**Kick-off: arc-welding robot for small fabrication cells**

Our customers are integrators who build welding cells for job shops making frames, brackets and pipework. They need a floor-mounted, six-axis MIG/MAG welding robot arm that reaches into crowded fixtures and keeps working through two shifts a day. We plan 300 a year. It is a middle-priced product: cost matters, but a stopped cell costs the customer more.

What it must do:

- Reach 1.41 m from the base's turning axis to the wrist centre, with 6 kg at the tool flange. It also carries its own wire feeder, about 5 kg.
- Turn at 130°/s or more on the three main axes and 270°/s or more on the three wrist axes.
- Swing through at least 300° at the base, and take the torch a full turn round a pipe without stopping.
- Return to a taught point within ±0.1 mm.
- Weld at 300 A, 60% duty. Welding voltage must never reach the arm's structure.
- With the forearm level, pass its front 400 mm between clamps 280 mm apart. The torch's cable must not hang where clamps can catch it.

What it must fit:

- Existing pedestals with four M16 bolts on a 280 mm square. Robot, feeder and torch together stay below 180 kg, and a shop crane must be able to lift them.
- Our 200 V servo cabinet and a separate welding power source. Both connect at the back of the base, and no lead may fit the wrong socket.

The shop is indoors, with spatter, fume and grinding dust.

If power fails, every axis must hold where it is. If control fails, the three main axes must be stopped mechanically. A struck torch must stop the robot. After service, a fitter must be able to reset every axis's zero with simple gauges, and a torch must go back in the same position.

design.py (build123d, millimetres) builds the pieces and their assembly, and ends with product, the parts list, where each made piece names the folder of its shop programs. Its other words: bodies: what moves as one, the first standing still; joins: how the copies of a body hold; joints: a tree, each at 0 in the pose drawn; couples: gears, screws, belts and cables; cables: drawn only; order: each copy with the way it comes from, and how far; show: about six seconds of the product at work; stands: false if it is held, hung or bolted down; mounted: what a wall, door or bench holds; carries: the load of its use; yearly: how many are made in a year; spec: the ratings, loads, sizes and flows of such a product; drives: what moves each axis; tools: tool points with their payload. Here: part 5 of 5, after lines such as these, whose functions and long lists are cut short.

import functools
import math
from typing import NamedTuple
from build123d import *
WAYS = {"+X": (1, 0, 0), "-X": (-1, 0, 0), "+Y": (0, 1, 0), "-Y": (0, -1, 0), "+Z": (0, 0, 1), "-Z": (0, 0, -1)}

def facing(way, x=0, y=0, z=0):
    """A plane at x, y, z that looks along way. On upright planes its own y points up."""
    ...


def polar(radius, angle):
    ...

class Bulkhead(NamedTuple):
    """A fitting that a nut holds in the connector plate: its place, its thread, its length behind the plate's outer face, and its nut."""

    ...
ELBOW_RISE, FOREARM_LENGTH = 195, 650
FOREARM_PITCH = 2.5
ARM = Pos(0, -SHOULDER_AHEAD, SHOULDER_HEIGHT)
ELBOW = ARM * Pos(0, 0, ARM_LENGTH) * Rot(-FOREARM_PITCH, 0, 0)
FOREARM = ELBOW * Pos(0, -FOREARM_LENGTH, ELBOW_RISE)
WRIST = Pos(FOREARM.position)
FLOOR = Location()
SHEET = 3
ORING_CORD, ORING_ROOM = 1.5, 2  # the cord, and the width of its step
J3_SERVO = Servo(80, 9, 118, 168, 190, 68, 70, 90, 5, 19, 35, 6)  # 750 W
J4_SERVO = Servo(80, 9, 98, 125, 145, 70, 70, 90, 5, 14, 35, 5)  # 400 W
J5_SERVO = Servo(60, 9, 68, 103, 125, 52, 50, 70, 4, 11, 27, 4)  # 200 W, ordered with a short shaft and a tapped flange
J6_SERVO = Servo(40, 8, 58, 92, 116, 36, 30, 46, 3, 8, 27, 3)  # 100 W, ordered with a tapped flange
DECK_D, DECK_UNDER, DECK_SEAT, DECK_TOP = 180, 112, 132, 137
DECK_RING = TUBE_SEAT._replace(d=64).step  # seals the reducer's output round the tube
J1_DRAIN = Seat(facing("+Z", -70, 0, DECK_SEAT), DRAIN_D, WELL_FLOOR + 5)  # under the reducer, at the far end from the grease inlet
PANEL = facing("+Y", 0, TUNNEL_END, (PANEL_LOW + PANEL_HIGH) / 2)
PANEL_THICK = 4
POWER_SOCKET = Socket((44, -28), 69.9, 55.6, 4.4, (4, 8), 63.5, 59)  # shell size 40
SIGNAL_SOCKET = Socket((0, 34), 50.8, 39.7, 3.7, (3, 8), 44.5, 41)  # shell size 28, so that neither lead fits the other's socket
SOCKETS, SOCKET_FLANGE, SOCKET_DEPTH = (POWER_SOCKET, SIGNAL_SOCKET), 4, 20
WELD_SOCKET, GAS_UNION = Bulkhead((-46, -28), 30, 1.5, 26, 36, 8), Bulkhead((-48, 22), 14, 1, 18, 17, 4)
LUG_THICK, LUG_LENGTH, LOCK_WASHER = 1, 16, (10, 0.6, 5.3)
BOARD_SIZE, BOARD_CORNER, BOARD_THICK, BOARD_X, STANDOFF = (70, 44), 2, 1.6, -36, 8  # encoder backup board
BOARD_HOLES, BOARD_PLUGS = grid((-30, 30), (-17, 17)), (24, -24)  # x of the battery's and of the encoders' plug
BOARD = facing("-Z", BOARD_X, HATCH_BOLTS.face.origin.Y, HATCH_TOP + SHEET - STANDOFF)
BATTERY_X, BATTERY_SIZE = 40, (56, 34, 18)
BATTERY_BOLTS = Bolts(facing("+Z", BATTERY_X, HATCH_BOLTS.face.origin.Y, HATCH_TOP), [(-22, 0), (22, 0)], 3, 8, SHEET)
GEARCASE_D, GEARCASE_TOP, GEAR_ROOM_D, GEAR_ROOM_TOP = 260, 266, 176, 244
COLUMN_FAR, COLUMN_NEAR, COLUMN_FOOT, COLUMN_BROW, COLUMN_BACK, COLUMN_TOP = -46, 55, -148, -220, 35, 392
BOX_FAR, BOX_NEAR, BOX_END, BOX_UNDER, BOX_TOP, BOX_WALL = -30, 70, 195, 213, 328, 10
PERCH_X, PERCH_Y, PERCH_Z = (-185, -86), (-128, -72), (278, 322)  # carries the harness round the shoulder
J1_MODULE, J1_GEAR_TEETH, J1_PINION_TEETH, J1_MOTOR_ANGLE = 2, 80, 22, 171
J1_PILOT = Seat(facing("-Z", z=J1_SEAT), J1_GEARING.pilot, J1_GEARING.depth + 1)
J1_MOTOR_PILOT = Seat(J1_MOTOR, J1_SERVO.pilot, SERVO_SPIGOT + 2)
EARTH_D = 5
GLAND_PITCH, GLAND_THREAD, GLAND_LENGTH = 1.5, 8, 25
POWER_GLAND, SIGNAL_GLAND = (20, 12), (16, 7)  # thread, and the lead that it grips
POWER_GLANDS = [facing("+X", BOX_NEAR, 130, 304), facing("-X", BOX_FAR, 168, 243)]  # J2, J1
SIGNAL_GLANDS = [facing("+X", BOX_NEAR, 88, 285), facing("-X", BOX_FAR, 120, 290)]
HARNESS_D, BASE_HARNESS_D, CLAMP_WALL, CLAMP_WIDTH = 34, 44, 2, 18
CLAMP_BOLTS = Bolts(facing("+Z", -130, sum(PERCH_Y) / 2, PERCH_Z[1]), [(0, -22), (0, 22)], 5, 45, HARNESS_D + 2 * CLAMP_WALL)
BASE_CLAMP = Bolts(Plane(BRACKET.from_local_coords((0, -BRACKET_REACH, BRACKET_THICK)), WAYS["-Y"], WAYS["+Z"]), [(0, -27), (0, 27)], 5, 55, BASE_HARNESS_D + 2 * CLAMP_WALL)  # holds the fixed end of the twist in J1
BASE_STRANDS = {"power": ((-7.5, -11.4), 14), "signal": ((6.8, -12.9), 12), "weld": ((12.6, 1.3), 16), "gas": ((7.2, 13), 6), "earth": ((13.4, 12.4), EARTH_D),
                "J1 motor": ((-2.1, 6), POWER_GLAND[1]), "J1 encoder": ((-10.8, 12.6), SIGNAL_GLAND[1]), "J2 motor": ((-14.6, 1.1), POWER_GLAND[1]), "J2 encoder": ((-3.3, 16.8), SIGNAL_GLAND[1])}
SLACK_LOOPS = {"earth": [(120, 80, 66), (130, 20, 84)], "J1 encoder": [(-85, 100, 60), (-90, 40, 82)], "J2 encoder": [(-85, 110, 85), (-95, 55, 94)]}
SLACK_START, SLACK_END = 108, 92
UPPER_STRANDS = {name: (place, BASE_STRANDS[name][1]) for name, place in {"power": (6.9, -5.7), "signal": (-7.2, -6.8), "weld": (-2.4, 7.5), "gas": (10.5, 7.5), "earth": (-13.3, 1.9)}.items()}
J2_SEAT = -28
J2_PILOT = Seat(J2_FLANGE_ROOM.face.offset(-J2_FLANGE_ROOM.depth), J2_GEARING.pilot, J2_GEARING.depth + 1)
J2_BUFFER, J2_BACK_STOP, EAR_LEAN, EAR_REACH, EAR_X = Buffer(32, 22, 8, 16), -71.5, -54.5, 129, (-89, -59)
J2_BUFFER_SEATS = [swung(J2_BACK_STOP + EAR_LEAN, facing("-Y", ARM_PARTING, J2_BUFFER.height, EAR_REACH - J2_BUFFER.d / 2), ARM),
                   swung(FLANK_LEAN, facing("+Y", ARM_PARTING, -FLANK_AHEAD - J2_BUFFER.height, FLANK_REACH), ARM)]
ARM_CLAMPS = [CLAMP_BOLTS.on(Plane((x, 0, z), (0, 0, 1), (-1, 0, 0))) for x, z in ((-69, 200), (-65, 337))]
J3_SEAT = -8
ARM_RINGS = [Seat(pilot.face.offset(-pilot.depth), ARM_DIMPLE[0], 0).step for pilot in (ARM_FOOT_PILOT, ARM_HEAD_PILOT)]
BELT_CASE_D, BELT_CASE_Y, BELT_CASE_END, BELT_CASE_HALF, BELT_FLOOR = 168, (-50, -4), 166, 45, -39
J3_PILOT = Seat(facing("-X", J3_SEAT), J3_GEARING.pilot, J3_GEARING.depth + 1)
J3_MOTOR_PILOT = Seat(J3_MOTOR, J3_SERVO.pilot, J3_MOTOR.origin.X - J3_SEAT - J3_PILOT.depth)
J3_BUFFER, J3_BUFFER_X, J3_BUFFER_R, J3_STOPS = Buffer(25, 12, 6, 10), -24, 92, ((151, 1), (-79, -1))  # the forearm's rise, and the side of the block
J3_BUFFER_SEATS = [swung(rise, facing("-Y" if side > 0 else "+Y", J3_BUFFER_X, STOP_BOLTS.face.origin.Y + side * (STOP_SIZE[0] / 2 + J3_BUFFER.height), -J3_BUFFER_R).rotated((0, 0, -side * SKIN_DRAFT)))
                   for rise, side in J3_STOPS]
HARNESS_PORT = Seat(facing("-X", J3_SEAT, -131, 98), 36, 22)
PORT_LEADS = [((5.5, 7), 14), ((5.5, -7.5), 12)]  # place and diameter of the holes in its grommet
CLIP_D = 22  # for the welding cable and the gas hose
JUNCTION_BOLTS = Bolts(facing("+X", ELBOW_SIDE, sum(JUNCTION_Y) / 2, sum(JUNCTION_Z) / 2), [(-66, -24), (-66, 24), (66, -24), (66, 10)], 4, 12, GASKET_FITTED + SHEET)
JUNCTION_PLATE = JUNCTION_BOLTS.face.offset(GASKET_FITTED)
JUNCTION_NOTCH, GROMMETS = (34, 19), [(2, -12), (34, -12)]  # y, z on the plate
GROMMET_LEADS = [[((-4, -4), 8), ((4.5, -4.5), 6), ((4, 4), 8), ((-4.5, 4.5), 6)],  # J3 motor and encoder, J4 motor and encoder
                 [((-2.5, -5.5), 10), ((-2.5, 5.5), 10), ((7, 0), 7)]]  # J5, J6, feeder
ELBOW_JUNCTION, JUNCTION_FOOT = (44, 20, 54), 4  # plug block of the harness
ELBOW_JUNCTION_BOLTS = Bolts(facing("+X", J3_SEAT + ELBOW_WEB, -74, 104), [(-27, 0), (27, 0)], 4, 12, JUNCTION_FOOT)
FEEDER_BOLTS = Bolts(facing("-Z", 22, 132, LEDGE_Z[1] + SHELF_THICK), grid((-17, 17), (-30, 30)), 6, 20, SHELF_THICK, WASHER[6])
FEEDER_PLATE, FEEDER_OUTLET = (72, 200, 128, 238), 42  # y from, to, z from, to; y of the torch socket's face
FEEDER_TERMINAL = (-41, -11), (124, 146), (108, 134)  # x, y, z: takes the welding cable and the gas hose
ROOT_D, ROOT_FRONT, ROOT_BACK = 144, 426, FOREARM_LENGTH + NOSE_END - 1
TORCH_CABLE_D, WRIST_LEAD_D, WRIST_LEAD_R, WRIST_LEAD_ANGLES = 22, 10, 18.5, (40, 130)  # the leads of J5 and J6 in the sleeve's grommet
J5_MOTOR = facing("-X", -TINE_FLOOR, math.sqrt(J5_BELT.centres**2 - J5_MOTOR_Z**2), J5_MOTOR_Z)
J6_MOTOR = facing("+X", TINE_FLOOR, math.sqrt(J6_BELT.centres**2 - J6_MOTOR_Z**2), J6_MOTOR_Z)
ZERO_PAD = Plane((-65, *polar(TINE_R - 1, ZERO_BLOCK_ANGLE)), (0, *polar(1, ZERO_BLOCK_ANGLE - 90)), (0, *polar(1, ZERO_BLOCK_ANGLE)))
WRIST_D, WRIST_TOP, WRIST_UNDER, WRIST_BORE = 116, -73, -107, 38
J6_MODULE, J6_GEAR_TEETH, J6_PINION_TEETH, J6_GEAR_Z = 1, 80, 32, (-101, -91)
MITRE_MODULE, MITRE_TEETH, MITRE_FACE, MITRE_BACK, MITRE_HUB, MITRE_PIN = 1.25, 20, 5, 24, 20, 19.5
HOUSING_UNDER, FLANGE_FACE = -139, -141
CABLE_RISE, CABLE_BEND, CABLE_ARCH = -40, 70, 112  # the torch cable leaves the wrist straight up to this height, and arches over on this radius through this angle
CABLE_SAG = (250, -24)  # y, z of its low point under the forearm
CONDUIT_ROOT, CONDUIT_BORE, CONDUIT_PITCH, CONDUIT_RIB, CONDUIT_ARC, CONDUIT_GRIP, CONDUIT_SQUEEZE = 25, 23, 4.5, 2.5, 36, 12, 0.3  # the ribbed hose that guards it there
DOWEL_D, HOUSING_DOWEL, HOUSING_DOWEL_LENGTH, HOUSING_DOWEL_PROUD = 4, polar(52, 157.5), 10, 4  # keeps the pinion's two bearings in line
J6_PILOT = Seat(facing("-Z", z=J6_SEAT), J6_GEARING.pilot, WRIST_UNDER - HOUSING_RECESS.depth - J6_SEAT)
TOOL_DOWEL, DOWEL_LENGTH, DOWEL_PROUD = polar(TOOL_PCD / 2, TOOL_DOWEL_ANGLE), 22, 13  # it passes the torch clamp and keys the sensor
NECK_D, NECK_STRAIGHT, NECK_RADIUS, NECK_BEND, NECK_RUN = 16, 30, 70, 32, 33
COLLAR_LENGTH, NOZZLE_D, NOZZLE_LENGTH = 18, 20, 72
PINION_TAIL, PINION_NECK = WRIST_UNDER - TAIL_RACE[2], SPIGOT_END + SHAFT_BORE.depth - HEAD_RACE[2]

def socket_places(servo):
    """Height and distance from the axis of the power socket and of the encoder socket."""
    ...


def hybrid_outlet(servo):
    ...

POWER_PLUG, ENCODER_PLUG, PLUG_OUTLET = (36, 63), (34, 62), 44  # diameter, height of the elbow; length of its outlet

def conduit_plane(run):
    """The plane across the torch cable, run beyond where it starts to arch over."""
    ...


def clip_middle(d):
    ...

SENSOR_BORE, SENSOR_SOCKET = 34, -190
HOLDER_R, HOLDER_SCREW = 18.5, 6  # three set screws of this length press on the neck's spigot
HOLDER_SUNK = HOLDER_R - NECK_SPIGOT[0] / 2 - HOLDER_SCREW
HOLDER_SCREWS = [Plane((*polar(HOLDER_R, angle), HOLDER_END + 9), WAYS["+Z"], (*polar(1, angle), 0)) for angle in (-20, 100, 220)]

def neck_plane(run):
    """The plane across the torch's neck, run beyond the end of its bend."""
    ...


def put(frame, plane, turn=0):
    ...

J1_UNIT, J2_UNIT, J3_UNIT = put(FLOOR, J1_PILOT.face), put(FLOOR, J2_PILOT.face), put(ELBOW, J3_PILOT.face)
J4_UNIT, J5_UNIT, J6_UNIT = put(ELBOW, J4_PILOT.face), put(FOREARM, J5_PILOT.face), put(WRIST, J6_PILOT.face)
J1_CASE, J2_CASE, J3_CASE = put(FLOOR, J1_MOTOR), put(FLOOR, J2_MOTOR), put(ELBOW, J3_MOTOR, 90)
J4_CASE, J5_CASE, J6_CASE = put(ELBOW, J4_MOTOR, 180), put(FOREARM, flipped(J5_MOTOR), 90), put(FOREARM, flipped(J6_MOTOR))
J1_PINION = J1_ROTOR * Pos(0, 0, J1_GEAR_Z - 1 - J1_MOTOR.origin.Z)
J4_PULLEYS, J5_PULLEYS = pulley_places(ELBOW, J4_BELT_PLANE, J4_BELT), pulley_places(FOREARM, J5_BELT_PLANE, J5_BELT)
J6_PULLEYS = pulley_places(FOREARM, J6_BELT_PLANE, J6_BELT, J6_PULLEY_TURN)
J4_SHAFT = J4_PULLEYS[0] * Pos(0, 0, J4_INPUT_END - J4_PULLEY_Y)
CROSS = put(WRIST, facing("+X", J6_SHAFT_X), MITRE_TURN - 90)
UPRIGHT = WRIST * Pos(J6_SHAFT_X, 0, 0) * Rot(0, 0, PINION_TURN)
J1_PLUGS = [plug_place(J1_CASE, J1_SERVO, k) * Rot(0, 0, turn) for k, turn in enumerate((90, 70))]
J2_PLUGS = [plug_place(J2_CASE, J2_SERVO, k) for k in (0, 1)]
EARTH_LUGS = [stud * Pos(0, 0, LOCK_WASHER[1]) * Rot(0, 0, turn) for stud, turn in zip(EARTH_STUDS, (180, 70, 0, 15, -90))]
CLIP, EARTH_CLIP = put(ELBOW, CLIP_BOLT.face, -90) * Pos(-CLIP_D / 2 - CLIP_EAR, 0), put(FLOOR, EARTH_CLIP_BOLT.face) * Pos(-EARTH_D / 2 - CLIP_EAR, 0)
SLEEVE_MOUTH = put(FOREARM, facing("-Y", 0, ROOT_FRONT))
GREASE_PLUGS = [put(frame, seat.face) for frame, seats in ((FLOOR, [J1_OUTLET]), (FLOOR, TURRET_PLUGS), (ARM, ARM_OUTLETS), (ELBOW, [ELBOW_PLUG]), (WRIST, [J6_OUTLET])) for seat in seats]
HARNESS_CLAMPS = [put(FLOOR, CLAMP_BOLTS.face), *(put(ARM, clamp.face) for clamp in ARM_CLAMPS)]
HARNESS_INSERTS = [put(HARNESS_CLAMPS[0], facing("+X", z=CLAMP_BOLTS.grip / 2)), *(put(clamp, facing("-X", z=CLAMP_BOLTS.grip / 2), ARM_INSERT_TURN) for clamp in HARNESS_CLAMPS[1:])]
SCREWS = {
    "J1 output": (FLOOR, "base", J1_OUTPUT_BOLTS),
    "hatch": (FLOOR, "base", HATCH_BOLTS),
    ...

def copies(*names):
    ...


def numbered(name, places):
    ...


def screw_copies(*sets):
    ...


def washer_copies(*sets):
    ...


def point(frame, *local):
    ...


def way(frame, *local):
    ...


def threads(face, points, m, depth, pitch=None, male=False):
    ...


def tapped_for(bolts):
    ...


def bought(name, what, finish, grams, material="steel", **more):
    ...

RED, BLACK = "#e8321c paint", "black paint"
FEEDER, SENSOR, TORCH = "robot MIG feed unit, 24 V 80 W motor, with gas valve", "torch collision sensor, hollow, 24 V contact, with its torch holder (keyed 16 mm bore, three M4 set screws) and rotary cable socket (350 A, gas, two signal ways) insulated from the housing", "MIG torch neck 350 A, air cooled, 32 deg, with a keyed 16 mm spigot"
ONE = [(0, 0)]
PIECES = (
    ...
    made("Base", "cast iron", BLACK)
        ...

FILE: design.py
    | bought("Harness clamp", "two-piece saddle clamp for a 34 mm harness", "black plastic", 20, "PA6")
    | bought("Harness clamp insert", "split multi-hole insert for a 34 mm clamp, 18 long, for five cables of 5 to 16 mm", "black rubber", 11, "rubber")
    | bought("Base clamp", "two-piece saddle clamp for a 44 mm harness", "black plastic", 29, "PA6")
    | bought("Base clamp insert", "split multi-hole insert for a 44 mm clamp, 18 long, for nine cables of 5 to 16 mm", "black rubber", 18, "rubber")
    | bought("Feeder frame", FEEDER, "aluminium", 2900, "aluminium", threads=tapped_for(FEEDER_BOLTS))
    | bought("Feeder motor", FEEDER, BLACK, 1500)
    | bought("Feeder front roll", FEEDER, "blackened steel", 90)
    | bought("Feeder rear roll", FEEDER, "blackened steel", 90)
    | bought("Feeder knob", FEEDER, "black plastic", 25, "PA6")
    | bought("Wire inlet", FEEDER, "black plastic", 8, "PA6")
    | bought("Collision sensor", SENSOR, "aluminium", 950, "aluminium")
    | bought("Sensor boot", SENSOR, "black rubber", 70, "rubber")
    | bought("Torch holder", SENSOR, "aluminium", 70, "aluminium", threads=[thread for face in HOLDER_SCREWS for thread in threads(face, ONE, 4, HOLDER_SUNK + HOLDER_SCREW)])
    | bought("Neck clamp", TORCH, "brass", 95, "brass")
    | bought("Torch neck", TORCH, "black plastic", 150, "copper")
    | bought("Contact tip", TORCH, "brass", 90, "brass")
    | bought("Gas nozzle", TORCH, "chrome", 65, "copper")
    | bought("Washer M6", "large or penny washer ISO7093 M6, 18 x 1.6, zinc steel", "zinc steel", 2.8)
    | {"Standoff": {"bought": "STANDOFF M3x8"}, "Tool dowel": {"bought": f"ISO2338 {DOWEL_D}x{DOWEL_LENGTH}"}, "Housing dowel": {"bought": f"ISO2338 {DOWEL_D}x{HOUSING_DOWEL_LENGTH}"}}
    | {f"Washer M{m}": {"bought": f"ISO7089 M{m}", "finish": "blackened steel"} for m in (3, 5)}
    | {"Set screw M4": {"bought": "ISO4026 M4x6"}, "Set screw M6": {"bought": "ISO4026 M6x8"}}
    | {f"{name} O-ring": {"bought": f"ORING {step.d - 2 * ORING_ROOM:g}x{ORING_CORD}"}
       for name, step in (("Deck", DECK_RING), ("J1", J1_PILOT.step), ("J2", J2_PILOT.step), ("J3", J3_PILOT.step), ("Motor", J1_MOTOR_PILOT.step), ("J3 motor", J3_MOTOR_PILOT.step),
                          ("Drain", J1_DRAIN.step), ("Arm", ARM_RINGS[0]), ("J6", J6_PILOT.step))}
    | {f"Screw M{b.m}x{b.length}": {"bought": f"ISO4762 M{b.m}x{b.length}", "finish": "blackened steel"} for _, _, b in SCREWS.values()}
)


def motor(axis, *parts):
    plugs = ("power plug", "encoder plug") * (axis in ("J1", "J2"))
    return copies(*(f"{axis} motor {part}" for part in ("stator", "brake", "encoder", *plugs, *parts)))


def reducer(axis):
    return copies(*(f"{axis} reducer {part}" for part in ("case", "output", "input")))


def bearing(name, k=1):
    return [f"{name} bearing inner-{k}", f"{name} bearing outer-{k}"]


FEEDER_PARTS = copies("Feeder frame", "Feeder motor", "Feeder front roll", "Feeder rear roll", "Feeder knob", "Wire inlet")
SENSOR_PARTS, TORCH_PARTS = copies("Collision sensor", "Sensor boot", "Torch holder"), copies("Neck clamp", "Torch neck", "Contact tip", "Gas nozzle")
NECK_SCREWS = [f"Set screw M4-{k}" for k in (7, 8, 9)]
BODIES = {
    "base": copies("Base", "J1 reducer output"),
    "turret": copies("Turret", "J1 reducer case", "J1 seal", "J2 reducer case", "J1 O-ring", "J2 O-ring", "Motor O-ring-1", "Motor O-ring-2", "Grease plug-2", "Grease plug-3", "Harness lid", "Harness clamp", "Harness clamp insert",
                     *numbered("Cable gland", SIGNAL_GLANDS), *numbered("Power gland", POWER_GLANDS), *numbered("J2 buffer", J2_BUFFER_SEATS),
                     "Earth terminal-3", "Earth terminal-4", "Toothed washer-3", "Toothed washer-4", "Earth clip band", "Earth clip liner") + motor("J1") + motor("J2"),
    "J1 gear": copies("J1 reducer input", "J1 gear"),
    "J1 rotor": copies("J1 motor rotor", "J1 pinion", "Set screw M6"),
    "lower arm": copies("Lower arm", "J2 reducer output", "J3 reducer output", "Stop block", "Zero block-2", "Harness clamp-2", "Harness clamp-3", *numbered("Arm O-ring", ARM_RINGS),
                        "Grease plug-4", "Grease plug-5", "Earth terminal-5", "Toothed washer-5", "Harness clamp insert-2", "Harness clamp insert-3"),
    "J2 rotor": copies("J2 motor rotor", "J2 reducer input"),

    "elbow": copies("Elbow", "J3 reducer case", "J4 reducer case", "J4 bearing outer", "J4 belt", "Belt lid", "Breather", "Elbow plug block", "Junction gasket", "Junction plate", "Grommet", "Rear grommet", "J4 nut strip-1", "J4 nut strip-2",
                    *numbered("Gasket spacer", JUNCTION_BOLTS.points), *numbered("J3 buffer", J3_BUFFER_SEATS), "J3 O-ring", "J3 motor O-ring", "Grease plug-6", "Port grommet", "Clip band", "Clip liner", "Feeder shelf") + FEEDER_PARTS + motor("J3") + motor("J4"),
    "J3 rotor": copies("J3 motor rotor", "J3 reducer input"),
    "J4 input": copies("J4 reducer input", "J4 drive shaft", "J4 bearing inner", "Key 3x3x16", "J4 pulley", "Set screw M4-1"),
    "J4 rotor": copies("J4 motor rotor", "J4 motor pulley", "Set screw M4-2"),
    "forearm": copies("Forearm", "J4 reducer output", "Guide sleeve", "Sleeve grommet", "Zero block", "J5 reducer case", "J5 bearing outer", "J5 belt", "J6 belt", "J5 motor plate", "J6 motor plate", "Near cover", "Far cover", "Fork guard") + motor("J5") + motor("J6"),
    "J5 input": copies("J5 reducer input", "J5 pulley", "Set screw M4-3"),
    "J5 rotor": copies("J5 motor rotor", "J5 motor pulley", "Set screw M4-4"),
    "wrist": copies("Wrist", "Wrist liner", "J5 reducer output", "Trunnion", "J5 bearing inner", "Cross bearing outer-1", "Cross bearing outer-2", "Head bearing outer", "Tail bearing outer", "Tail shim",
                    "Conduit", "J6 housing", "Housing dowel", "J6 O-ring", "J6 reducer case", "J6 seal", "Grease plug-7", "J5 snap ring"),
    "J6 rotor": copies("J6 motor rotor", "J6 motor pulley", "Set screw M4-6"),
    "J6 cross shaft": copies("Cross shaft", "Cross bearing inner-1", "Cross bearing inner-2", "Key 3x3x10", "Mitre gear-1", "Mitre pin-1", "J6 pulley", "Set screw M4-5"),
    "J6 pinion": copies("Pinion shaft", "Head bearing inner", "Tail bearing inner", "Mitre spacer", "Mitre gear-2", "Mitre pin-2"),
    "J6 input": copies("J6 reducer input", "J6 gear"),
    "flange": copies("Tool flange", "J6 reducer output", "Tool dowel", "Torch clamp") + SENSOR_PARTS + TORCH_PARTS + NECK_SCREWS,
}
SETS_ON = {body: [name for name, (_, on, _) in SCREWS.items() if on == body] for body in BODIES}
BODIES = {body: members + screw_copies(*SETS_ON[body]) + washer_copies(*SETS_ON[body]) for body, members in BODIES.items()}


def hinge(name, on, moves, frame, axis=(0, 0, 1), **more):
    return {"name": name, "type": "hinge", "on": on, "moves": moves, "at": point(frame, 0, 0, 0), "axis": way(frame, *axis), **more}


X, Y, Z = WAYS["+X"], WAYS["+Y"], WAYS["+Z"]
WRIST_BEND = 90 + FOREARM_PITCH
JOINTS = [
    hinge("J1", "base", "turret", J1_UNIT, WAYS["-Z"], range=[-170, 170]),
    hinge("J2", "turret", "lower arm", ARM * Pos(J2_SEAT, 0, 0), X, range=[-70, 155]),
    hinge("J3", "lower arm", "elbow", ELBOW * Pos(J3_SEAT, 0, 0), X, range=[FOREARM_PITCH - 150, FOREARM_PITCH + 78]),
    hinge("J4", "elbow", "forearm", J4_UNIT, range=[-190, 190]),
    hinge("J5", "forearm", "wrist", WRIST, X, range=[-110 - WRIST_BEND, 130 - WRIST_BEND]),
    hinge("J6", "wrist", "flange", J6_UNIT, WAYS["-Z"], range=[-210, 210]),
    hinge("J1 gear", "turret", "J1 gear", J1_UNIT, WAYS["-Z"]),
    hinge("J1 rotor", "turret", "J1 rotor", J1_CASE),
    hinge("J2 rotor", "turret", "J2 rotor", J2_CASE),
    hinge("J3 rotor", "elbow", "J3 rotor", J3_CASE),
    hinge("J4 input", "elbow", "J4 input", J4_UNIT),
    hinge("J4 rotor", "elbow", "J4 rotor", J4_CASE),
    hinge("J5 input", "forearm", "J5 input", J5_UNIT),
    hinge("J5 rotor", "forearm", "J5 rotor", put(FOREARM, J5_MOTOR), WAYS["-Z"]),
    hinge("J6 input", "wrist", "J6 input", J6_UNIT, WAYS["-Z"]),
    hinge("J6 pinion", "wrist", "J6 pinion", UPRIGHT * Pos(0, 0, PINION_NECK)),
    hinge("J6 cross shaft", "wrist", "J6 cross shaft", CROSS * Pos(0, 0, MITRE_BACK)),
    hinge("J6 rotor", "forearm", "J6 rotor", put(FOREARM, J6_MOTOR)),
]
COUPLES = [
    {"follows": "J1 gear", "drive": "J1", "ratio": -32.5, "between": copies("J1 reducer input", "J1 reducer output"), "unit": True},
    {"follows": "J1 rotor", "drive": "J1 gear", "ratio": -J1_GEAR_TEETH / J1_PINION_TEETH, "between": copies("J1 pinion", "J1 gear")},
    {"follows": "J2 rotor", "drive": "J2", "ratio": 121, "between": copies("J2 reducer input", "J2 reducer output"), "unit": True},
    {"follows": "J3 rotor", "drive": "J3", "ratio": -323 / 3, "between": copies("J3 reducer input", "J3 reducer output"), "unit": True},
    {"follows": "J4 input", "drive": "J4", "ratio": -50, "between": copies("J4 reducer input", "J4 reducer output"), "unit": True},
    {"follows": "J4 rotor", "drive": "J4 input", "between": copies("J4 motor pulley", "J4 pulley"), "belt": "J4 belt-1"},
    {"follows": "J5 input", "drive": "J5", "ratio": -50, "between": copies("J5 reducer input", "J5 reducer output"), "unit": True},
    {"follows": "J5 rotor", "drive": "J5 input", "between": copies("J5 motor pulley", "J5 pulley"), "belt": "J5 belt-1"},
    {"follows": "J6 input", "drive": "J6", "ratio": -30, "between": copies("J6 reducer input", "J6 reducer output"), "unit": True},
    {"follows": "J6 pinion", "drive": "J6 input", "ratio": -J6_GEAR_TEETH / J6_PINION_TEETH, "between": copies("Pinion shaft", "J6 gear")},
    {"follows": "J6 cross shaft", "drive": "J6 pinion", "ratio": 1, "between": copies("Mitre gear-1", "Mitre gear-2")},
    # the J6 belt passes J5, so that J5 alone also turns J6, by 1/75 of its own angle, and the controller makes up for it; left out here
    {"follows": "J6 rotor", "drive": "J6 cross shaft", "between": copies("J6 motor pulley", "J6 pulley"), "belt": "J6 belt-1"},
]
# joint, rated and peak N m, degrees a second at 3,000 rpm (J4 and J5 at up to 4,500, J6 at 5,600)
RATINGS = [("J1", 440, 1200, 150), ("J2", 600, 1500, 148), ("J3", 200, 520, 167), ("J4", 39, 92, 300), ("J5", 25, 56, 400), ("J6", 6, 10, 450)]
DRIVES = [{"joint": j, "by": copies(f"{j} motor stator", f"{j} motor rotor"), "rated": rated, "peak": peak, "speed": speed, "brake": True} | ({"with": "J5"} if j == "J6" else {}) for j, rated, peak, speed in RATINGS]
# The inner rings of the ball bearings sit on transition fits, and are drawn at their nominal size
JOINS = [[*copies(a, b), how] for a, b, how in [
    ("Cable tube", "Base", "press"), ("J1 seal", "Turret", "press"), ("J1 stop pin", "Base", "glue"), ("Tube bush-1", "Cable tube", "press"), ("Tube bush-2", "Cable tube", "press"),
    *((standoff, "Hatch lid", "press") for standoff in numbered("Standoff", BOARD_HOLES)),
    ("J4 bearing inner", "J4 drive shaft", "press"), ("J4 bearing outer", "Elbow", "press"), ("J5 bearing inner", "Trunnion", "press"), ("J5 bearing outer", "Forearm", "glue"),
    ("J5 snap ring", "Trunnion", "snap"), ("J6 seal", "Wrist", "press"),
    ("Base clamp", "Base clamp insert", "clamp"), *((clamp, insert, "clamp") for clamp, insert in zip(numbered("Harness clamp", HARNESS_CLAMPS), numbered("Harness clamp insert", HARNESS_INSERTS))),
    *((f"Cross bearing {side}-{k}", seat, "press") for k in (1, 2) for side, seat in (("inner", "Cross shaft"), ("outer", "Trunnion"))),
    ("Head bearing inner", "Pinion shaft", "press"), ("Head bearing outer", "Wrist", "glue"), ("Tail bearing inner", "Pinion shaft", "press"), ("Tail bearing outer", "J6 housing", "glue"),
    ("Mitre pin-1", "Mitre gear-1", "press"), ("Mitre pin-2", "Mitre gear-2", "press"), ("Mitre pin-1", "Cross shaft", "press"), ("Mitre pin-2", "Pinion shaft", "press"),
    ("Sleeve grommet", "Guide sleeve", "press"), ("Conduit", "Wrist liner", "press"), ("Housing dowel", "J6 housing", "press"),
    ("Grommet", "Junction plate", "press"), ("Rear grommet", "Junction plate", "press"), ("Port grommet", "Elbow", "press"), ("Wrist liner", "Wrist", "press"), ("Tool dowel", "Tool flange", "press"), ("Torch clamp", "Collision sensor", "clamp"),
]]


def step(names, frame, direction, travel):
    return {"put": copies(*names), "from": way(frame, *WAYS[direction]), "travel": travel}


def route(names, *moves):
    """Several straight moves, from the place outward: (frame, direction, travel)."""
    return {"put": copies(*names), "path": [[round(v * travel, 3) for v in way(frame, *WAYS[direction])] for frame, direction, travel in moves]}


def screw_in(name):
    frame, _, b = SCREWS[name]
    return {"put": screw_copies(name), "from": way(put(frame, b.face), 0, 0, 1), "travel": b.length + 8}


def with_washers(name):
    return screw_in(name) | {"put": washer_copies(name)}, screw_in(name)


def group(name, first, *steps):
    return {"group": name, "steps": [{"put": copies(*first)}, *steps]}


def with_pulley(axis, pulley, grub):
    return step([f"{axis} motor pulley"], pulley, "+Z", 30), step([f"Set screw M4-{grub}"], pulley, "+Y", 12)


# The belts are endless: each is laid on its pulleys while its motor is slid forward, and the motor is then pulled back and screwed tight
# Each harness section is pulled through before its clamps, grommets and lids close on it; cables have no steps here
# The reducers are greased, and run in, before their plugs go in
# The input gears of J2 and J3 are screwed to their motors' shafts on the bench, and go into mesh with the motors
ORDER = [
    # turret, with the J1 reducer under it, onto the base
    {"put": ["Base-1"]},
    group("cable tube", ["Cable tube"], step(["Tube bush-1"], FLOOR, "-Z", 15), step(["Tube bush-2"], FLOOR, "+Z", 15)),
    step(["@cable tube"], FLOOR, "-Z", 290),
    step(["Deck O-ring", "Drain O-ring"], FLOOR, "+Z", 145),
    group("J1 stop", ["J1 stop pin"], step(["J1 bumper"], FLOOR, "-Z", 65)),
    step(["@J1 stop"], FLOOR, "+Z", 50),
    step(["Zero block-3"], FLOOR, "-Y", 12),
    screw_in("base zero block"),
    group("J1 reducer", reducer("J1"), step(["J1 gear"], FLOOR, "+Z", 20), screw_in("J1 gear")),
    group("turret", ["Turret"], step(["J1 seal"], FLOOR, "-Z", 70), step(["J1 O-ring"], FLOOR, "-Z", 20), step(["@J1 reducer"], FLOOR, "-Z", 60), screw_in("J1 case")),
    step(["@turret"], FLOOR, "+Z", 150),
    screw_in("J1 output"),
    group("J1 motor", motor("J1", "rotor"), step(["J1 pinion"], FLOOR, "-Z", 45), step(["Set screw M6"], J1_PINION, "+Y", 14)),
    route(["Motor O-ring-1"], (FLOOR, "+Z", 62), (FLOOR, "-X", 200)),
    route(["@J1 motor"], (FLOOR, "+Z", 62), (FLOOR, "-X", 200)),
    screw_in("J1 motor"),
    # shoulder
    step(["J2 O-ring"], FLOOR, "-X", 25),
    step(["J2 reducer case", "J2 reducer output"], FLOOR, "-X", 65),
    screw_in("J2 case"),
    *(step([f"J2 buffer-{k + 1}"], put(FLOOR, seat), "+Z", J2_BUFFER.stud + 4) for k, seat in enumerate(J2_BUFFER_SEATS)),
    step(["Motor O-ring-2", "Grease plug-3"], FLOOR, "+X", 15),
    group("J2 motor", motor("J2", "rotor"), step(["J2 reducer input"], FLOOR, "-X", 55), screw_in("J2 shaft")),
    step(["@J2 motor"], FLOOR, "+X", 100),
    screw_in("J2 motor"),
    *(group(name, [f"Harness clamp-{k + 1}"], step([f"Harness clamp insert-{k + 1}"], HARNESS_CLAMPS[k], "+X", 20)) for k, name in enumerate(("perch clamp", "lower clamp", "upper clamp"))),
    group("lower arm", ["Lower arm"], step(["Stop block", *numbered("Arm O-ring", ARM_RINGS)], FLOOR, "+X", 20), screw_in("stop block"), step(["Zero block-2"], FLOOR, "-Y", 12), screw_in("arm zero block"),
          step(["Toothed washer-5"], FLOOR, "-X", 60), step(["Earth terminal-5"], FLOOR, "-X", 60), screw_in("arm bond"), step(["Grease plug-4", "Grease plug-5"], FLOOR, "-X", 40),
          step(["@lower clamp"], FLOOR, "-X", 60), step(["@upper clamp"], FLOOR, "-X", 60), screw_in("lower clamp"), screw_in("upper clamp")),
    step(["@lower arm"], FLOOR, "-X", 40),
    screw_in("J2 output"),
    # elbow, built on the bench
    group("J3 motor", motor("J3", "rotor"), step(["J3 reducer input"], ELBOW, "-X", 35), screw_in("J3 shaft")),
    group("J4 reducer", reducer("J4"), step(["J4 drive shaft"], ELBOW, "+Y", 10), screw_in("J4 shaft")),
    group("J4 motor", motor("J4", "rotor"), *with_pulley("J4", J4_PULLEYS[1], 2)),
    group("junction plate", ["Junction plate"], step(["Grommet", "Rear grommet"], ELBOW, "+X", 10)),
    group("elbow", ["Elbow"], step(["J3 O-ring", "Port grommet"], ELBOW, "-X", 20), step(["J3 reducer case", "J3 reducer output"], ELBOW, "-X", 50), screw_in("J3 case"),
          *(step([f"J3 buffer-{k + 1}"], put(ELBOW, seat), "+Z", J3_BUFFER.stud + 4) for k, seat in enumerate(J3_BUFFER_SEATS)),
          step(["J3 motor O-ring"], ELBOW, "+X", 60), step(["@J3 motor"], ELBOW, "+X", 140), screw_in("J3 motor"), step(["Grease plug-6"], ELBOW, "+Y", 15),
          step(["Clip band", "Clip liner"], ELBOW, "-X", 90), screw_in("clip"),
          step(["Elbow plug block"], ELBOW, "+X", 90), screw_in("elbow block"), step(["Junction gasket"], ELBOW, "+X", 100), step(numbered("Gasket spacer", JUNCTION_BOLTS.points), ELBOW, "+X", 100),
          step(["@junction plate"], ELBOW, "+X", 100), screw_in("junction plate"),
          step(["@J4 reducer"], ELBOW, "-Y", 210), screw_in("J4 case"), step(bearing("J4"), ELBOW, "+Y", 55), route(["Key 3x3x16"], (J4_SHAFT, "+X", 6), (ELBOW, "+Y", 40)),
          step(["J4 pulley"], ELBOW, "+Y", 40), route(["Set screw M4-1"], (J4_PULLEYS[0], "+Y", 24), (ELBOW, "+Y", 45)),
          step(["@J4 motor"], ELBOW, "-Y", 50), step(["J4 nut strip-1", "J4 nut strip-2"], ELBOW, "+Y", 45), {"put": ["J4 belt-1"], "in_place": "wound"}, screw_in("J4 motor"),
          step(["Belt lid"], ELBOW, "+Y", 10), screw_in("belt lid"), step(["Breather"], ELBOW, "+Z", 12)),
    step(["@elbow"], ELBOW, "+X", 30),
    screw_in("J3 output"),
    # wrist
    group("J6 spindle", ["J6 housing"], step(["Tail shim", "Housing dowel"], WRIST, "+Z", 15), step(["J6 O-ring"], WRIST, "-Z", 25), step(reducer("J6"), WRIST, "-Z", 55), screw_in("J6 case"),
          step(["J6 gear"], WRIST, "+Z", 10), screw_in("J6 gear"), step(["Tool flange"], WRIST, "-Z", 15), screw_in("J6 output"), step(["Tool dowel"], WRIST, "-Z", 15)),
    group("pinion shaft", ["Pinion shaft"], step(bearing("Head"), WRIST, "+Z", 25), step(bearing("Tail"), WRIST, "-Z", 10), step(["Mitre spacer"], WRIST, "+Z", 20),
          step(["Mitre gear-2"], WRIST, "+Z", 15), step(["Mitre pin-2"], UPRIGHT, "+X", 22)),
    group("wrist", ["Wrist"], step(["Wrist liner"], WRIST, "-Z", 60), step(["J6 seal"], WRIST, "-Z", 55)),
    group("cross shaft", ["Cross shaft"], step(["Mitre gear-1"], WRIST, "-X", 15), step(["Mitre pin-1"], CROSS, "+X", 22)),
    # a tube through the empty outer seat backs the first bearing's inner ring as the cross shaft goes in; the second is pressed on both rings, with the shaft's gear end on the anvil
    group("trunnion", ["Trunnion"], step(bearing("J5"), WRIST, "-X", 25), step(["J5 snap ring"], WRIST, "-X", 15),
          step(bearing("Cross", 1), WRIST, "-X", 15), step(["@cross shaft"], WRIST, "-X", 50), step(bearing("Cross", 2), WRIST, "+X", 30), step(["Key 3x3x10"], CROSS, "+X", 6)),
    # forearm
    group("J5 reducer", reducer("J5"), step(["J5 pulley"], FOREARM, "-X", 25), step(["Set screw M4-3"], J5_PULLEYS[0], "+Y", 12)),
    group("J5 motor", motor("J5", "rotor"), step(["J5 motor plate"], FOREARM, "-X", 30), screw_in("J5 motor"), *with_pulley("J5", J5_PULLEYS[1], 4)),
    group("J6 motor", motor("J6", "rotor"), step(["J6 motor plate"], FOREARM, "+X", 30), screw_in("J6 motor"), *with_pulley("J6", J6_PULLEYS[1], 6)),
    group("forearm", ["Forearm"], step(["Guide sleeve"], FOREARM, "+Y", 20), step(["Zero block"], put(FOREARM, ZERO_PAD), "+Z", 12), screw_in("zero block"),
          route(["@J5 reducer"], (FOREARM, "+X", 70), (FLOOR, "-Y", 150)), screw_in("J5 case")),
    step(["@forearm"], FOREARM, "-Y", 230),
    *with_washers("J4 output"),
    # the wrist goes in empty, while a driver can still pass through its tower
    route(["@wrist"], (FOREARM, "+X", 3.5), (FLOOR, "-Y", 150)),
    *with_washers("J5 output"),
    step(["@pinion shaft"], WRIST, "-Z", 110),
    step(["@J6 spindle"], WRIST, "-Z", 55),
    screw_in("J6 housing"),
    step(["@trunnion"], FOREARM, "+X", 50),
    screw_in("trunnion"),
    screw_in("J6 filler"),
    step(["Grease plug-7"], GREASE_PLUGS[-1], "+Z", 15),
    step(["J6 pulley"], FOREARM, "+X", 25),
    route(["Set screw M4-5"], (J6_PULLEYS[0], "+Y", 18), (FOREARM, "+X", 30)),
    route(["Sleeve grommet"], (FOREARM, "-Y", 20), (FOREARM, "-Z", 110)),
    step(["@J5 motor"], FOREARM, "-X", 170),
    step(["@J6 motor"], FOREARM, "+X", 165),
    {"put": copies("J5 belt", "J6 belt"), "in_place": "wound"},
    screw_in("J5 plate"),
    screw_in("J6 plate"),
    step(["Near cover"], FOREARM, "+X", 20),
    screw_in("near cover"),
    step(["Far cover"], FOREARM, "-X", 20),
    screw_in("far cover"),
    # harness fittings, plugs and lids
    *(step([name], FLOOR, "+Z", 140) for name in ("Toothed washer-3", "Toothed washer-4", "Earth terminal-3", "Earth terminal-4")),
    screw_in("bond"),
    step(["Earth clip band", "Earth clip liner"], FLOOR, "+Z", 70),
    screw_in("earth clip"),
    step(["Power gland-1", "Cable gland-1"], FLOOR, "+X", 15),
    step(["Power gland-2", "Cable gland-2"], FLOOR, "-X", 15),
    route(["Grease plug-2", "Harness lid"], (FLOOR, "+Z", 15), (FLOOR, "+X", 220)),
    step(["Grease plug-1"], FLOOR, "-X", 15),
    step(["@perch clamp"], FLOOR, "+Z", 15),
    screw_in("harness lid"),
    screw_in("harness clamp"),
    *(step([name], FLOOR, "+Z", 190) for name in ("Toothed washer-1", "Toothed washer-2", "Earth terminal-1", "Earth terminal-2")),
    screw_in("earth"),
    group("base clamp", ["Base clamp"], step(["Base clamp insert"], FLOOR, "-Y", 20)),
    group("connector plate", ["Connector plate"], step(["Power socket", "Base socket", "Weld socket", "Gas union"], FLOOR, "+Y", 30), screw_in("power socket"), screw_in("signal socket"),
          step(["Weld socket nut", "Gas union nut"], FLOOR, "-Y", 30), step(["Clamp bracket"], FLOOR, "-Y", 30), screw_in("bracket"), step(["@base clamp"], FLOOR, "+Z", 15), screw_in("base clamp")),
    step(["@connector plate"], FLOOR, "+Y", 160),
    screw_in("panel"),
    group("hatch", ["Hatch lid"], step(numbered("Standoff", BOARD_HOLES), FLOOR, "+Z", 12), step(["Backup board", "Battery pack"], FLOOR, "-Z", 10), screw_in("board"), screw_in("battery")),
    step(["@hatch"], FLOOR, "+Z", 22),
    screw_in("hatch"),
    # welding gear
    step(["Feeder shelf"], ELBOW, "+Y", 80),
    *with_washers("shelf"),
    step(FEEDER_PARTS, ELBOW, "+Y", 80),
    *with_washers("feeder"),
    step(["Conduit"], WRIST, "+Z", 160),
    step(["Torch clamp"], WRIST, "-Z", 20),
    screw_in("tool"),
    step(SENSOR_PARTS, WRIST, "-Z", 20),
    screw_in("torch clamp"),
    step(TORCH_PARTS, WRIST, "-Z", 25),
    *(step([name], put(WRIST, face), "+Z", 18) for name, face in zip(NECK_SCREWS, HOLDER_SCREWS)),
    step(["Fork guard"], FOREARM, "-Z", 70),
    screw_in("fork guard"),
]


# ---------------------------------------------------------------- Cables
def on(body, frame, *corners):
    return [(body, (frame * Pos(*corner)).position) for corner in corners]


def beside(corners, first):
    """The way of one strand of a bundle: it starts at first, measured from the bundle's middle, and keeps its place through every bend."""
    legs = [(b[1] - a[1]).normalized() for a, b in zip(corners, corners[1:])]
    shifted, aside = [], Vector(first)
    for (body, corner), before, after in zip(corners, [legs[0], *legs], [*legs, legs[-1]]):
        mitre = (before + after).normalized()
        shifted.append((body, corner + aside - before * (aside.dot(mitre) / before.dot(mitre))))
        aside -= mitre * (2 * aside.dot(mitre))
        aside -= after * aside.dot(after)
    return shifted


def cable(d, corners, finish="black rubber", widest=12):
    """A cable that takes each corner in as wide a bend as its legs allow, up to widest diameters."""
    legs = [b[1] - a[1] for a, b in zip(corners, corners[1:])]
    halves = [0, *(math.tan(math.radians(a.get_angle(b)) / 2) for a, b in zip(legs, legs[1:])), 0]
    room = [leg.length / max(a + b, 1e-6) for leg, a, b in zip(legs, halves, halves[1:])]
    through = []
    for k, (body, corner) in enumerate(corners):
        before, after = legs[max(k - 1, 0)].normalized(), legs[min(k, len(legs) - 1)].normalized()
        radius = min(widest * d, *room[max(k - 1, 0):k + 1])
        apex = (after - before).normalized() * radius * (math.hypot(1, halves[k]) - 1) if halves[k] > 0.3 else None
        for place, heading in ((corner - before * radius * halves[k], before), *([(corner + apex, before + after)] if apex else []), (corner + after * radius * halves[k], after)):
            if not through or (place - Vector(through[-1][1])).length > d / 2:
                through.append([body, [round(v, 1) for v in place], [round(v, 3) for v in heading.normalized()]])
    return {"d": d, "finish": finish, "through": through}


def through_clamp(body, clamp):
    return on(body, clamp, *((x, 0, CLAMP_BOLTS.grip / 2) for x in ((9, -9) if body == "turret" else (-9, 9))))


def up_the_tube(way_in, strand, top, lead_in=20):
    """From the connector plate, through the base's clamp, round the strand's slack loop if it has one, and up the cable tube."""
    clamp, (x, y) = BASE_CLAMP.face.origin, BASE_STRANDS[strand][0]
    level = clamp.Z + BASE_CLAMP.grip / 2 + y
    run = [(x, SLACK_START, level), *SLACK_LOOPS[strand], (x, y, SLACK_END)] if strand in SLACK_LOOPS else [(x, y, level)]
    return (way_in + on("base", FLOOR, (x, clamp.Y + CLAMP_WIDTH / 2 + lead_in, level), *((x, clamp.Y + side * CLAMP_WIDTH / 2, level) for side in (1, -1)), *run, (x, y, DECK_UNDER + 6))
            + on("turret", FLOOR, (x, y, GEARCASE_TOP), (x, y, top)))


def contact(fitting, u=0, v=0, run=20):
    """Out of the back of a fitting on the connector plate."""
    behind = fitting.behind if isinstance(fitting, Bulkhead) else SOCKET_DEPTH
    return on("base", put(FLOOR, PANEL.offset(PANEL_THICK)), *((fitting.at[0] + u, fitting.at[1] + v, -depth) for depth in (behind, behind + run)))


def off_lug(body, k, run, rise):
    start = LUG_THICK + EARTH_D / 2
    return on(body, EARTH_LUGS[k], (0, 3 - LUG_LENGTH, start), (0, -LUG_LENGTH - run, start + rise))


def into_plug(plug, size, run):
    return on("turret", plug, (PLUG_OUTLET + run, 0, size[1]), (PLUG_OUTLET, 0, size[1]))


def out_of_gland(face, before, run):
    return on("turret", put(FLOOR, face), (0, 0, -BOX_WALL - before), (0, 0, -GLAND_THREAD), (0, 0, GLAND_LENGTH), (0, 0, GLAND_LENGTH + run))


def from_junction(k, n, run, *rest, **more):
    """Lead n of grommet k: from the elbow's plug block, run out of the junction plate, and on."""
    (y, z), d = GROMMET_LEADS[k][n]
    place, block = JUNCTION_PLATE.from_local_coords((GROMMETS[k][0] + y, GROMMETS[k][1] + z)), ELBOW_JUNCTION_BOLTS.face.origin
    start = on("elbow", ELBOW, *((x, place.Y, place.Z) for x in (block.X + ELBOW_JUNCTION[2], place.X + SHEET, place.X + SHEET + run)))
    return cable(d, sum(rest, start), **more)


def into_socket(case, servo, which, run):
    z, reach = socket_places(servo)[which]
    return on("elbow", case, (0, reach + run, z), (0, reach, z))


def through_j4(k, behind):
    """Into the guide sleeve from behind the belt lid, and along it beside the torch cable to its grommet."""
    x, up = polar(WRIST_LEAD_R, WRIST_LEAD_ANGLES[k])
    return on("elbow", ELBOW, (x, behind, ELBOW_RISE + up), (x, BELT_CASE_Y[1], ELBOW_RISE + up)) + on("forearm", SLEEVE_MOUTH, (x, up, 2))


def into_hybrid(case, servo, run):
    return on("forearm", put(case, hybrid_outlet(servo)), (0, 0, run), (0, 0, 0))


def upper_harness(x):
    return ARM_CLAMPS[x].face.origin.X - CLAMP_BOLTS.grip / 2


# the upper harness: out of the column, in a loop past J2, through the lower arm and up to J3
PERCH_LEVEL = PERCH_Z[1] + CLAMP_BOLTS.grip / 2
HARNESS = (on("turret", FLOOR, (COLUMN_FAR, sum(PERCH_Y) / 2, PERCH_LEVEL)) + through_clamp("turret", HARNESS_CLAMPS[0])
           + on("turret", FLOOR, (-205, -100, PERCH_LEVEL), (-184, -202, 425)) + on("lower arm", ARM, (-168, -22, 60), (-140, 0, 118), (upper_harness(0), 0, 158))
           + through_clamp("lower arm", HARNESS_CLAMPS[1]) + through_clamp("lower arm", HARNESS_CLAMPS[2]) + on("lower arm", ARM, (upper_harness(1), 0, 376), (-130, 2, 428), (-128, 8, 510)))
POWER, SIGNAL, WELD, GAS, BOND = (beside(HARNESS, (0, y, z)) for (y, z), _ in UPPER_STRANDS.values())
PORT = HARNESS_PORT.face.origin


def across_column(strand, x):
    return on("turret", FLOOR, (x, strand[0][1].Y, strand[0][1].Z))


def to_elbow_block(strand, k):
    block, aside, ((ahead, z), d) = ELBOW_JUNCTION_BOLTS.face.origin, strand[-1][1] - HARNESS[-1][1], PORT_LEADS[k]
    y, x = PORT.Y - ahead, block.X + 4 + 3 * d
    return strand + on("elbow", ELBOW, (aside.X - 122, aside.Y - 46, 48 + z), (-72, y, PORT.Z + z), (block.X + 3, y, PORT.Z + z), (x, y, PORT.Z + z), (x, block.Y - ELBOW_JUNCTION[0] / 2, block.Z + z))


def to_feeder(strand, loop, clipped, passing):
    """Round the front of J3, which the lower arm never sweeps, through the clip and back along the web. clipped: x from the clip's middle."""
    middle, (_, (end, _), _) = (ELBOW.inverse() * CLIP * Pos(0, 0, clip_middle(CLIP_D))).position, FEEDER_TERMINAL
    x, (across, z) = middle.X + clipped, passing
    return strand + on("elbow", ELBOW, *loop, (x, loop[-1][1], middle.Z), (x, -24, middle.Z), (across, 30, z), (across, 80, z), (across, end - 16, z + 8), (across, end, z + 8))


def at_board(x):
    return on("base", put(FLOOR, BOARD), (x, 0, BOARD_THICK), (x, 0, 28))


def torch_cable():
    """Current, gas, wire liner and the collision sensor's cores. Its arch and its sag hold the length that a straight wrist takes up."""
    # its end turns freely in the sensor's rotary socket, so that J4 and J6 leave it untwisted
    arch = [(body, WRIST * conduit_plane(CABLE_BEND * math.radians(angle)).location) for body, angle in (("wrist", 0), ("wrist", CONDUIT_ARC), ("forearm", (CONDUIT_ARC + CABLE_ARCH) / 2), ("forearm", CABLE_ARCH))]
    stations = [("flange", put(WRIST, facing("+Z", z=SENSOR_SOCKET))), ("wrist", put(WRIST, facing("+Z", z=WRIST_TOP))), *arch,
                *(("forearm", put(FOREARM, facing("+Y", 0, *place))) for place in (CABLE_SAG, (ROOT_FRONT - 12, 0))),
                *(("elbow", put(ELBOW, facing("+Y", 0, y, ELBOW_RISE))) for y in (0, FEEDER_OUTLET))]
    return {"d": TORCH_CABLE_D, "finish": "dark grey rubber", "through": [[body, point(place, 0, 0, 0), way(place, 0, 0, 1)] for body, place in stations]}


# Supply, from the control cabinet and the welding source, which stand apart:
#   power socket: six 200 V three-phase servo outputs (peak 27, 36, 13, 8, 5 and 3 A for J1 to J6), six 24 V brake outputs (4 A in all), earth.
#     The 6 mm2 earth has the size 8 contact. J1 and J2 each have a lead of their own, with two 1.5 mm2 cores and two size 12 contacts (46 A) to a phase.
#     Six more size 12 contacts take the J3 phases and the three leads' earth cores; 21 of size 16 take J4 to J6 and the brakes. J3 to J6 run on 0.75 mm2.
#     The cabinet's two-channel stop cuts the drives' torque and the brake rail, so the springs apply the brakes.
#   base socket: 5 V 1 A and a serial pair for each encoder; 24 V 4 A for the feeder and its gas valve; the collision sensor's closed contact, in the stop circuit.
#     The battery feeds 3.6 V 0.3 mA through the backup board to the encoders while the cabinet is off.
#   welding socket: 300 A at 60 %, 350 A at 35 %, on 70 mm2 to the feeder, and on through the torch cable to the tip; the work's lead returns it to the source.
#     The feeder's shelf and the collision sensor's holder insulate this circuit from the arm.
#   gas union: 15 to 20 l/min of shielding gas, in PTFE tube to the feeder's valve, and on through the torch cable to the nozzle.
# The base, the turret and the lower arm have earth screws; the earth cores of the motors' leads bond the elbow and the forearm, which carry the other motors.
# No lead has a contact in the twist of J1: each runs unbroken from the base's clamp to a gland, a clip or the clamp on the perch, half a metre or more: 340 degrees a metre at most.
# All are robot cable for 105 degrees C and a twist of 360 degrees a metre. The upper harness ends at the elbow's plug block, which feeds all beyond.
# Its strands lie in an open braid, which lets the welding cable's heat out; they are drawn side by side
# The leads of J5 and J6 swing out in a free loop behind the belt lid, to spread the twist of J4
CABLES = [
    cable(14, up_the_tube(contact(POWER_SOCKET, -4, -9), "power", 320) + across_column(POWER, 0) + to_elbow_block(POWER, 0)),  # motors and brakes of J3 to J6
    cable(12, up_the_tube(contact(SIGNAL_SOCKET, -7, -11, 24), "signal", 322, 46) + across_column(SIGNAL, 28) + to_elbow_block(SIGNAL, 1)),  # their signals, feeder and sensor
    cable(16, up_the_tube(contact(WELD_SOCKET, run=30), "weld", 349) + across_column(WELD, 20) + to_feeder(WELD, [(-122, -32, 62), (-112, -108, 110)], -3, (-33, 110))),  # welding current
    cable(6, up_the_tube(contact(GAS_UNION), "gas", 372) + across_column(GAS, -2) + to_feeder(GAS, [(-127, -19, 66), (-100, -118, 128)], 8, (-18, 106)), widest=20),  # shielding gas
    cable(EARTH_D, contact(POWER_SOCKET, 15, -10, 10) + off_lug("base", 0, 8, 6)[::-1], "green plastic"),  # earth
    cable(EARTH_D, up_the_tube(off_lug("base", 1, 84, 0) + on("base", FLOOR, (56, 188, 84)), "earth", 290, 18) + on("turret", EARTH_CLIP, (0, -12, clip_middle(EARTH_D)), (0, 12, clip_middle(EARTH_D)))
          + off_lug("turret", 2, 6, 0)[::-1], "green plastic"),  # earth of the turret
    cable(EARTH_D, off_lug("turret", 3, 16, 0) + on("turret", FLOOR, (38, 10, 274)) + across_column(BOND, 40) + BOND[:-3] + off_lug("lower arm", 4, 8, 4)[::-1], "green plastic"),  # earth of the lower arm
    cable(3, on("base", put(FLOOR, BATTERY_BOLTS.face), (-14, 0, -BATTERY_SIZE[2]), (-14, 0, -33)) + at_board(BOARD_PLUGS[0])[::-1], "red plastic"),  # battery
    cable(4, at_board(BOARD_PLUGS[1]) + contact(SIGNAL_SOCKET, 12, 9, 28)[::-1]),  # backup supply
    cable(POWER_GLAND[1], up_the_tube(contact(POWER_SOCKET, -10, 6, 26), "J1 motor", 305, 28) + on("turret", FLOOR, (2, 70, 305), (56, 154, 284)) + out_of_gland(POWER_GLANDS[1], 44, 20)[:-1] + into_plug(J1_PLUGS[0], POWER_PLUG, 36)),  # J1 motor

    cable(SIGNAL_GLAND[1], up_the_tube(contact(SIGNAL_SOCKET, 10, -2), "J1 encoder", 290) + out_of_gland(SIGNAL_GLANDS[1], 22, 22) + into_plug(J1_PLUGS[1], ENCODER_PLUG, 24)),  # J1 encoder
    cable(POWER_GLAND[1], up_the_tube(contact(POWER_SOCKET, 7, 7, 36), "J2 motor", 305) + out_of_gland(POWER_GLANDS[0], 70, 40) + on("turret", FLOOR, (135, 60, 390), (128, 45, 520)) + into_plug(J2_PLUGS[0], POWER_PLUG, 55), widest=20),  # J2 motor
    cable(SIGNAL_GLAND[1], up_the_tube(contact(SIGNAL_SOCKET, 0, 3), "J2 encoder", 289) + out_of_gland(SIGNAL_GLANDS[0], 56, 30) + on("turret", FLOOR, (140, 30, 385), (165, 15, 500)) + into_plug(J2_PLUGS[1], ENCODER_PLUG, 40), widest=20),  # J2 encoder
    from_junction(0, 0, 27, on("elbow", ELBOW, (108, -78, 48)), into_socket(J3_CASE, J3_SERVO, 0, 26)),  # J3 motor
    from_junction(0, 1, 36, on("elbow", ELBOW, (126, -70, 40)), into_socket(J3_CASE, J3_SERVO, 1, 22)),  # J3 encoder
    from_junction(0, 2, 25, into_socket(J4_CASE, J4_SERVO, 0, 23)),  # J4 motor
    from_junction(0, 3, 17, into_socket(J4_CASE, J4_SERVO, 1, 50)),  # J4 encoder
    from_junction(1, 0, 46, on("elbow", ELBOW, (146, 60, 134), (88, 62, 226)), through_j4(0, 30), on("forearm", FOREARM, (15, 400, 12), (32, 345, 34)), into_hybrid(J5_CASE, J5_SERVO, 16)),  # J5 motor, brake and encoder
    from_junction(1, 1, 33, on("elbow", ELBOW, (126, 44, 142), (78, 40, 268)), through_j4(1, 30), on("forearm", FOREARM, (-12, 408, 14)), into_hybrid(J6_CASE, J6_SERVO, 16)),  # J6 motor, brake and encoder
    from_junction(1, 2, 22, on("elbow", ELBOW, (106, 30, 100), (95, 98, 150), (40, 98, 152))),  # feeder motor, gas valve and collision sensor
    torch_cable(),
]

product = {
    "name": "Six-axis welding robot, 1.41 m reach, 6 kg",
    "yearly": 300,
    "pieces": PIECES,
    "bodies": BODIES,
    "joins": JOINS,
    "joints": JOINTS,
    "couples": COUPLES,
    "drives": DRIVES,
    "tools": [{"on": "Tool flange-1", "at": point(WRIST, 0, 0, FLANGE_FACE), "payload_kg": 6}],
    "carries": [{"on": ["Tool flange-1"], "newtons": 60}],
    "cables": CABLES,
    "order": ORDER,
    "stands": False,
    "mounted": ["Base-1"],
    "show": [
        {"move": {"J1": -85, "J2": 20, "J3": 5, "J5": -25}, "seconds": 1.4},
        {"move": {"J1": -40, "J2": 42, "J3": 8, "J4": 25, "J5": -45, "J6": -110}, "seconds": 1.2},
        {"move": {"J1": 40, "J2": 42, "J3": 8, "J4": -25, "J5": -45, "J6": 110}, "seconds": 2.4, "steady": True},
        {"move": {"J1": 0, "J2": 0, "J3": 0, "J4": 0, "J5": 0, "J6": 0}, "seconds": 1.4},
    ],
    "spec": {"grams": 159000, "flows": [{"of": "argon", "bar": 0.2, "in": point(WRIST, 0, 0, SENSOR_SOCKET - 3), "out": point(put(WRIST, neck_plane(NECK_RUN + COLLAR_LENGTH)), 5, 0, NOZZLE_LENGTH - 4), "bore": 2}]},
}
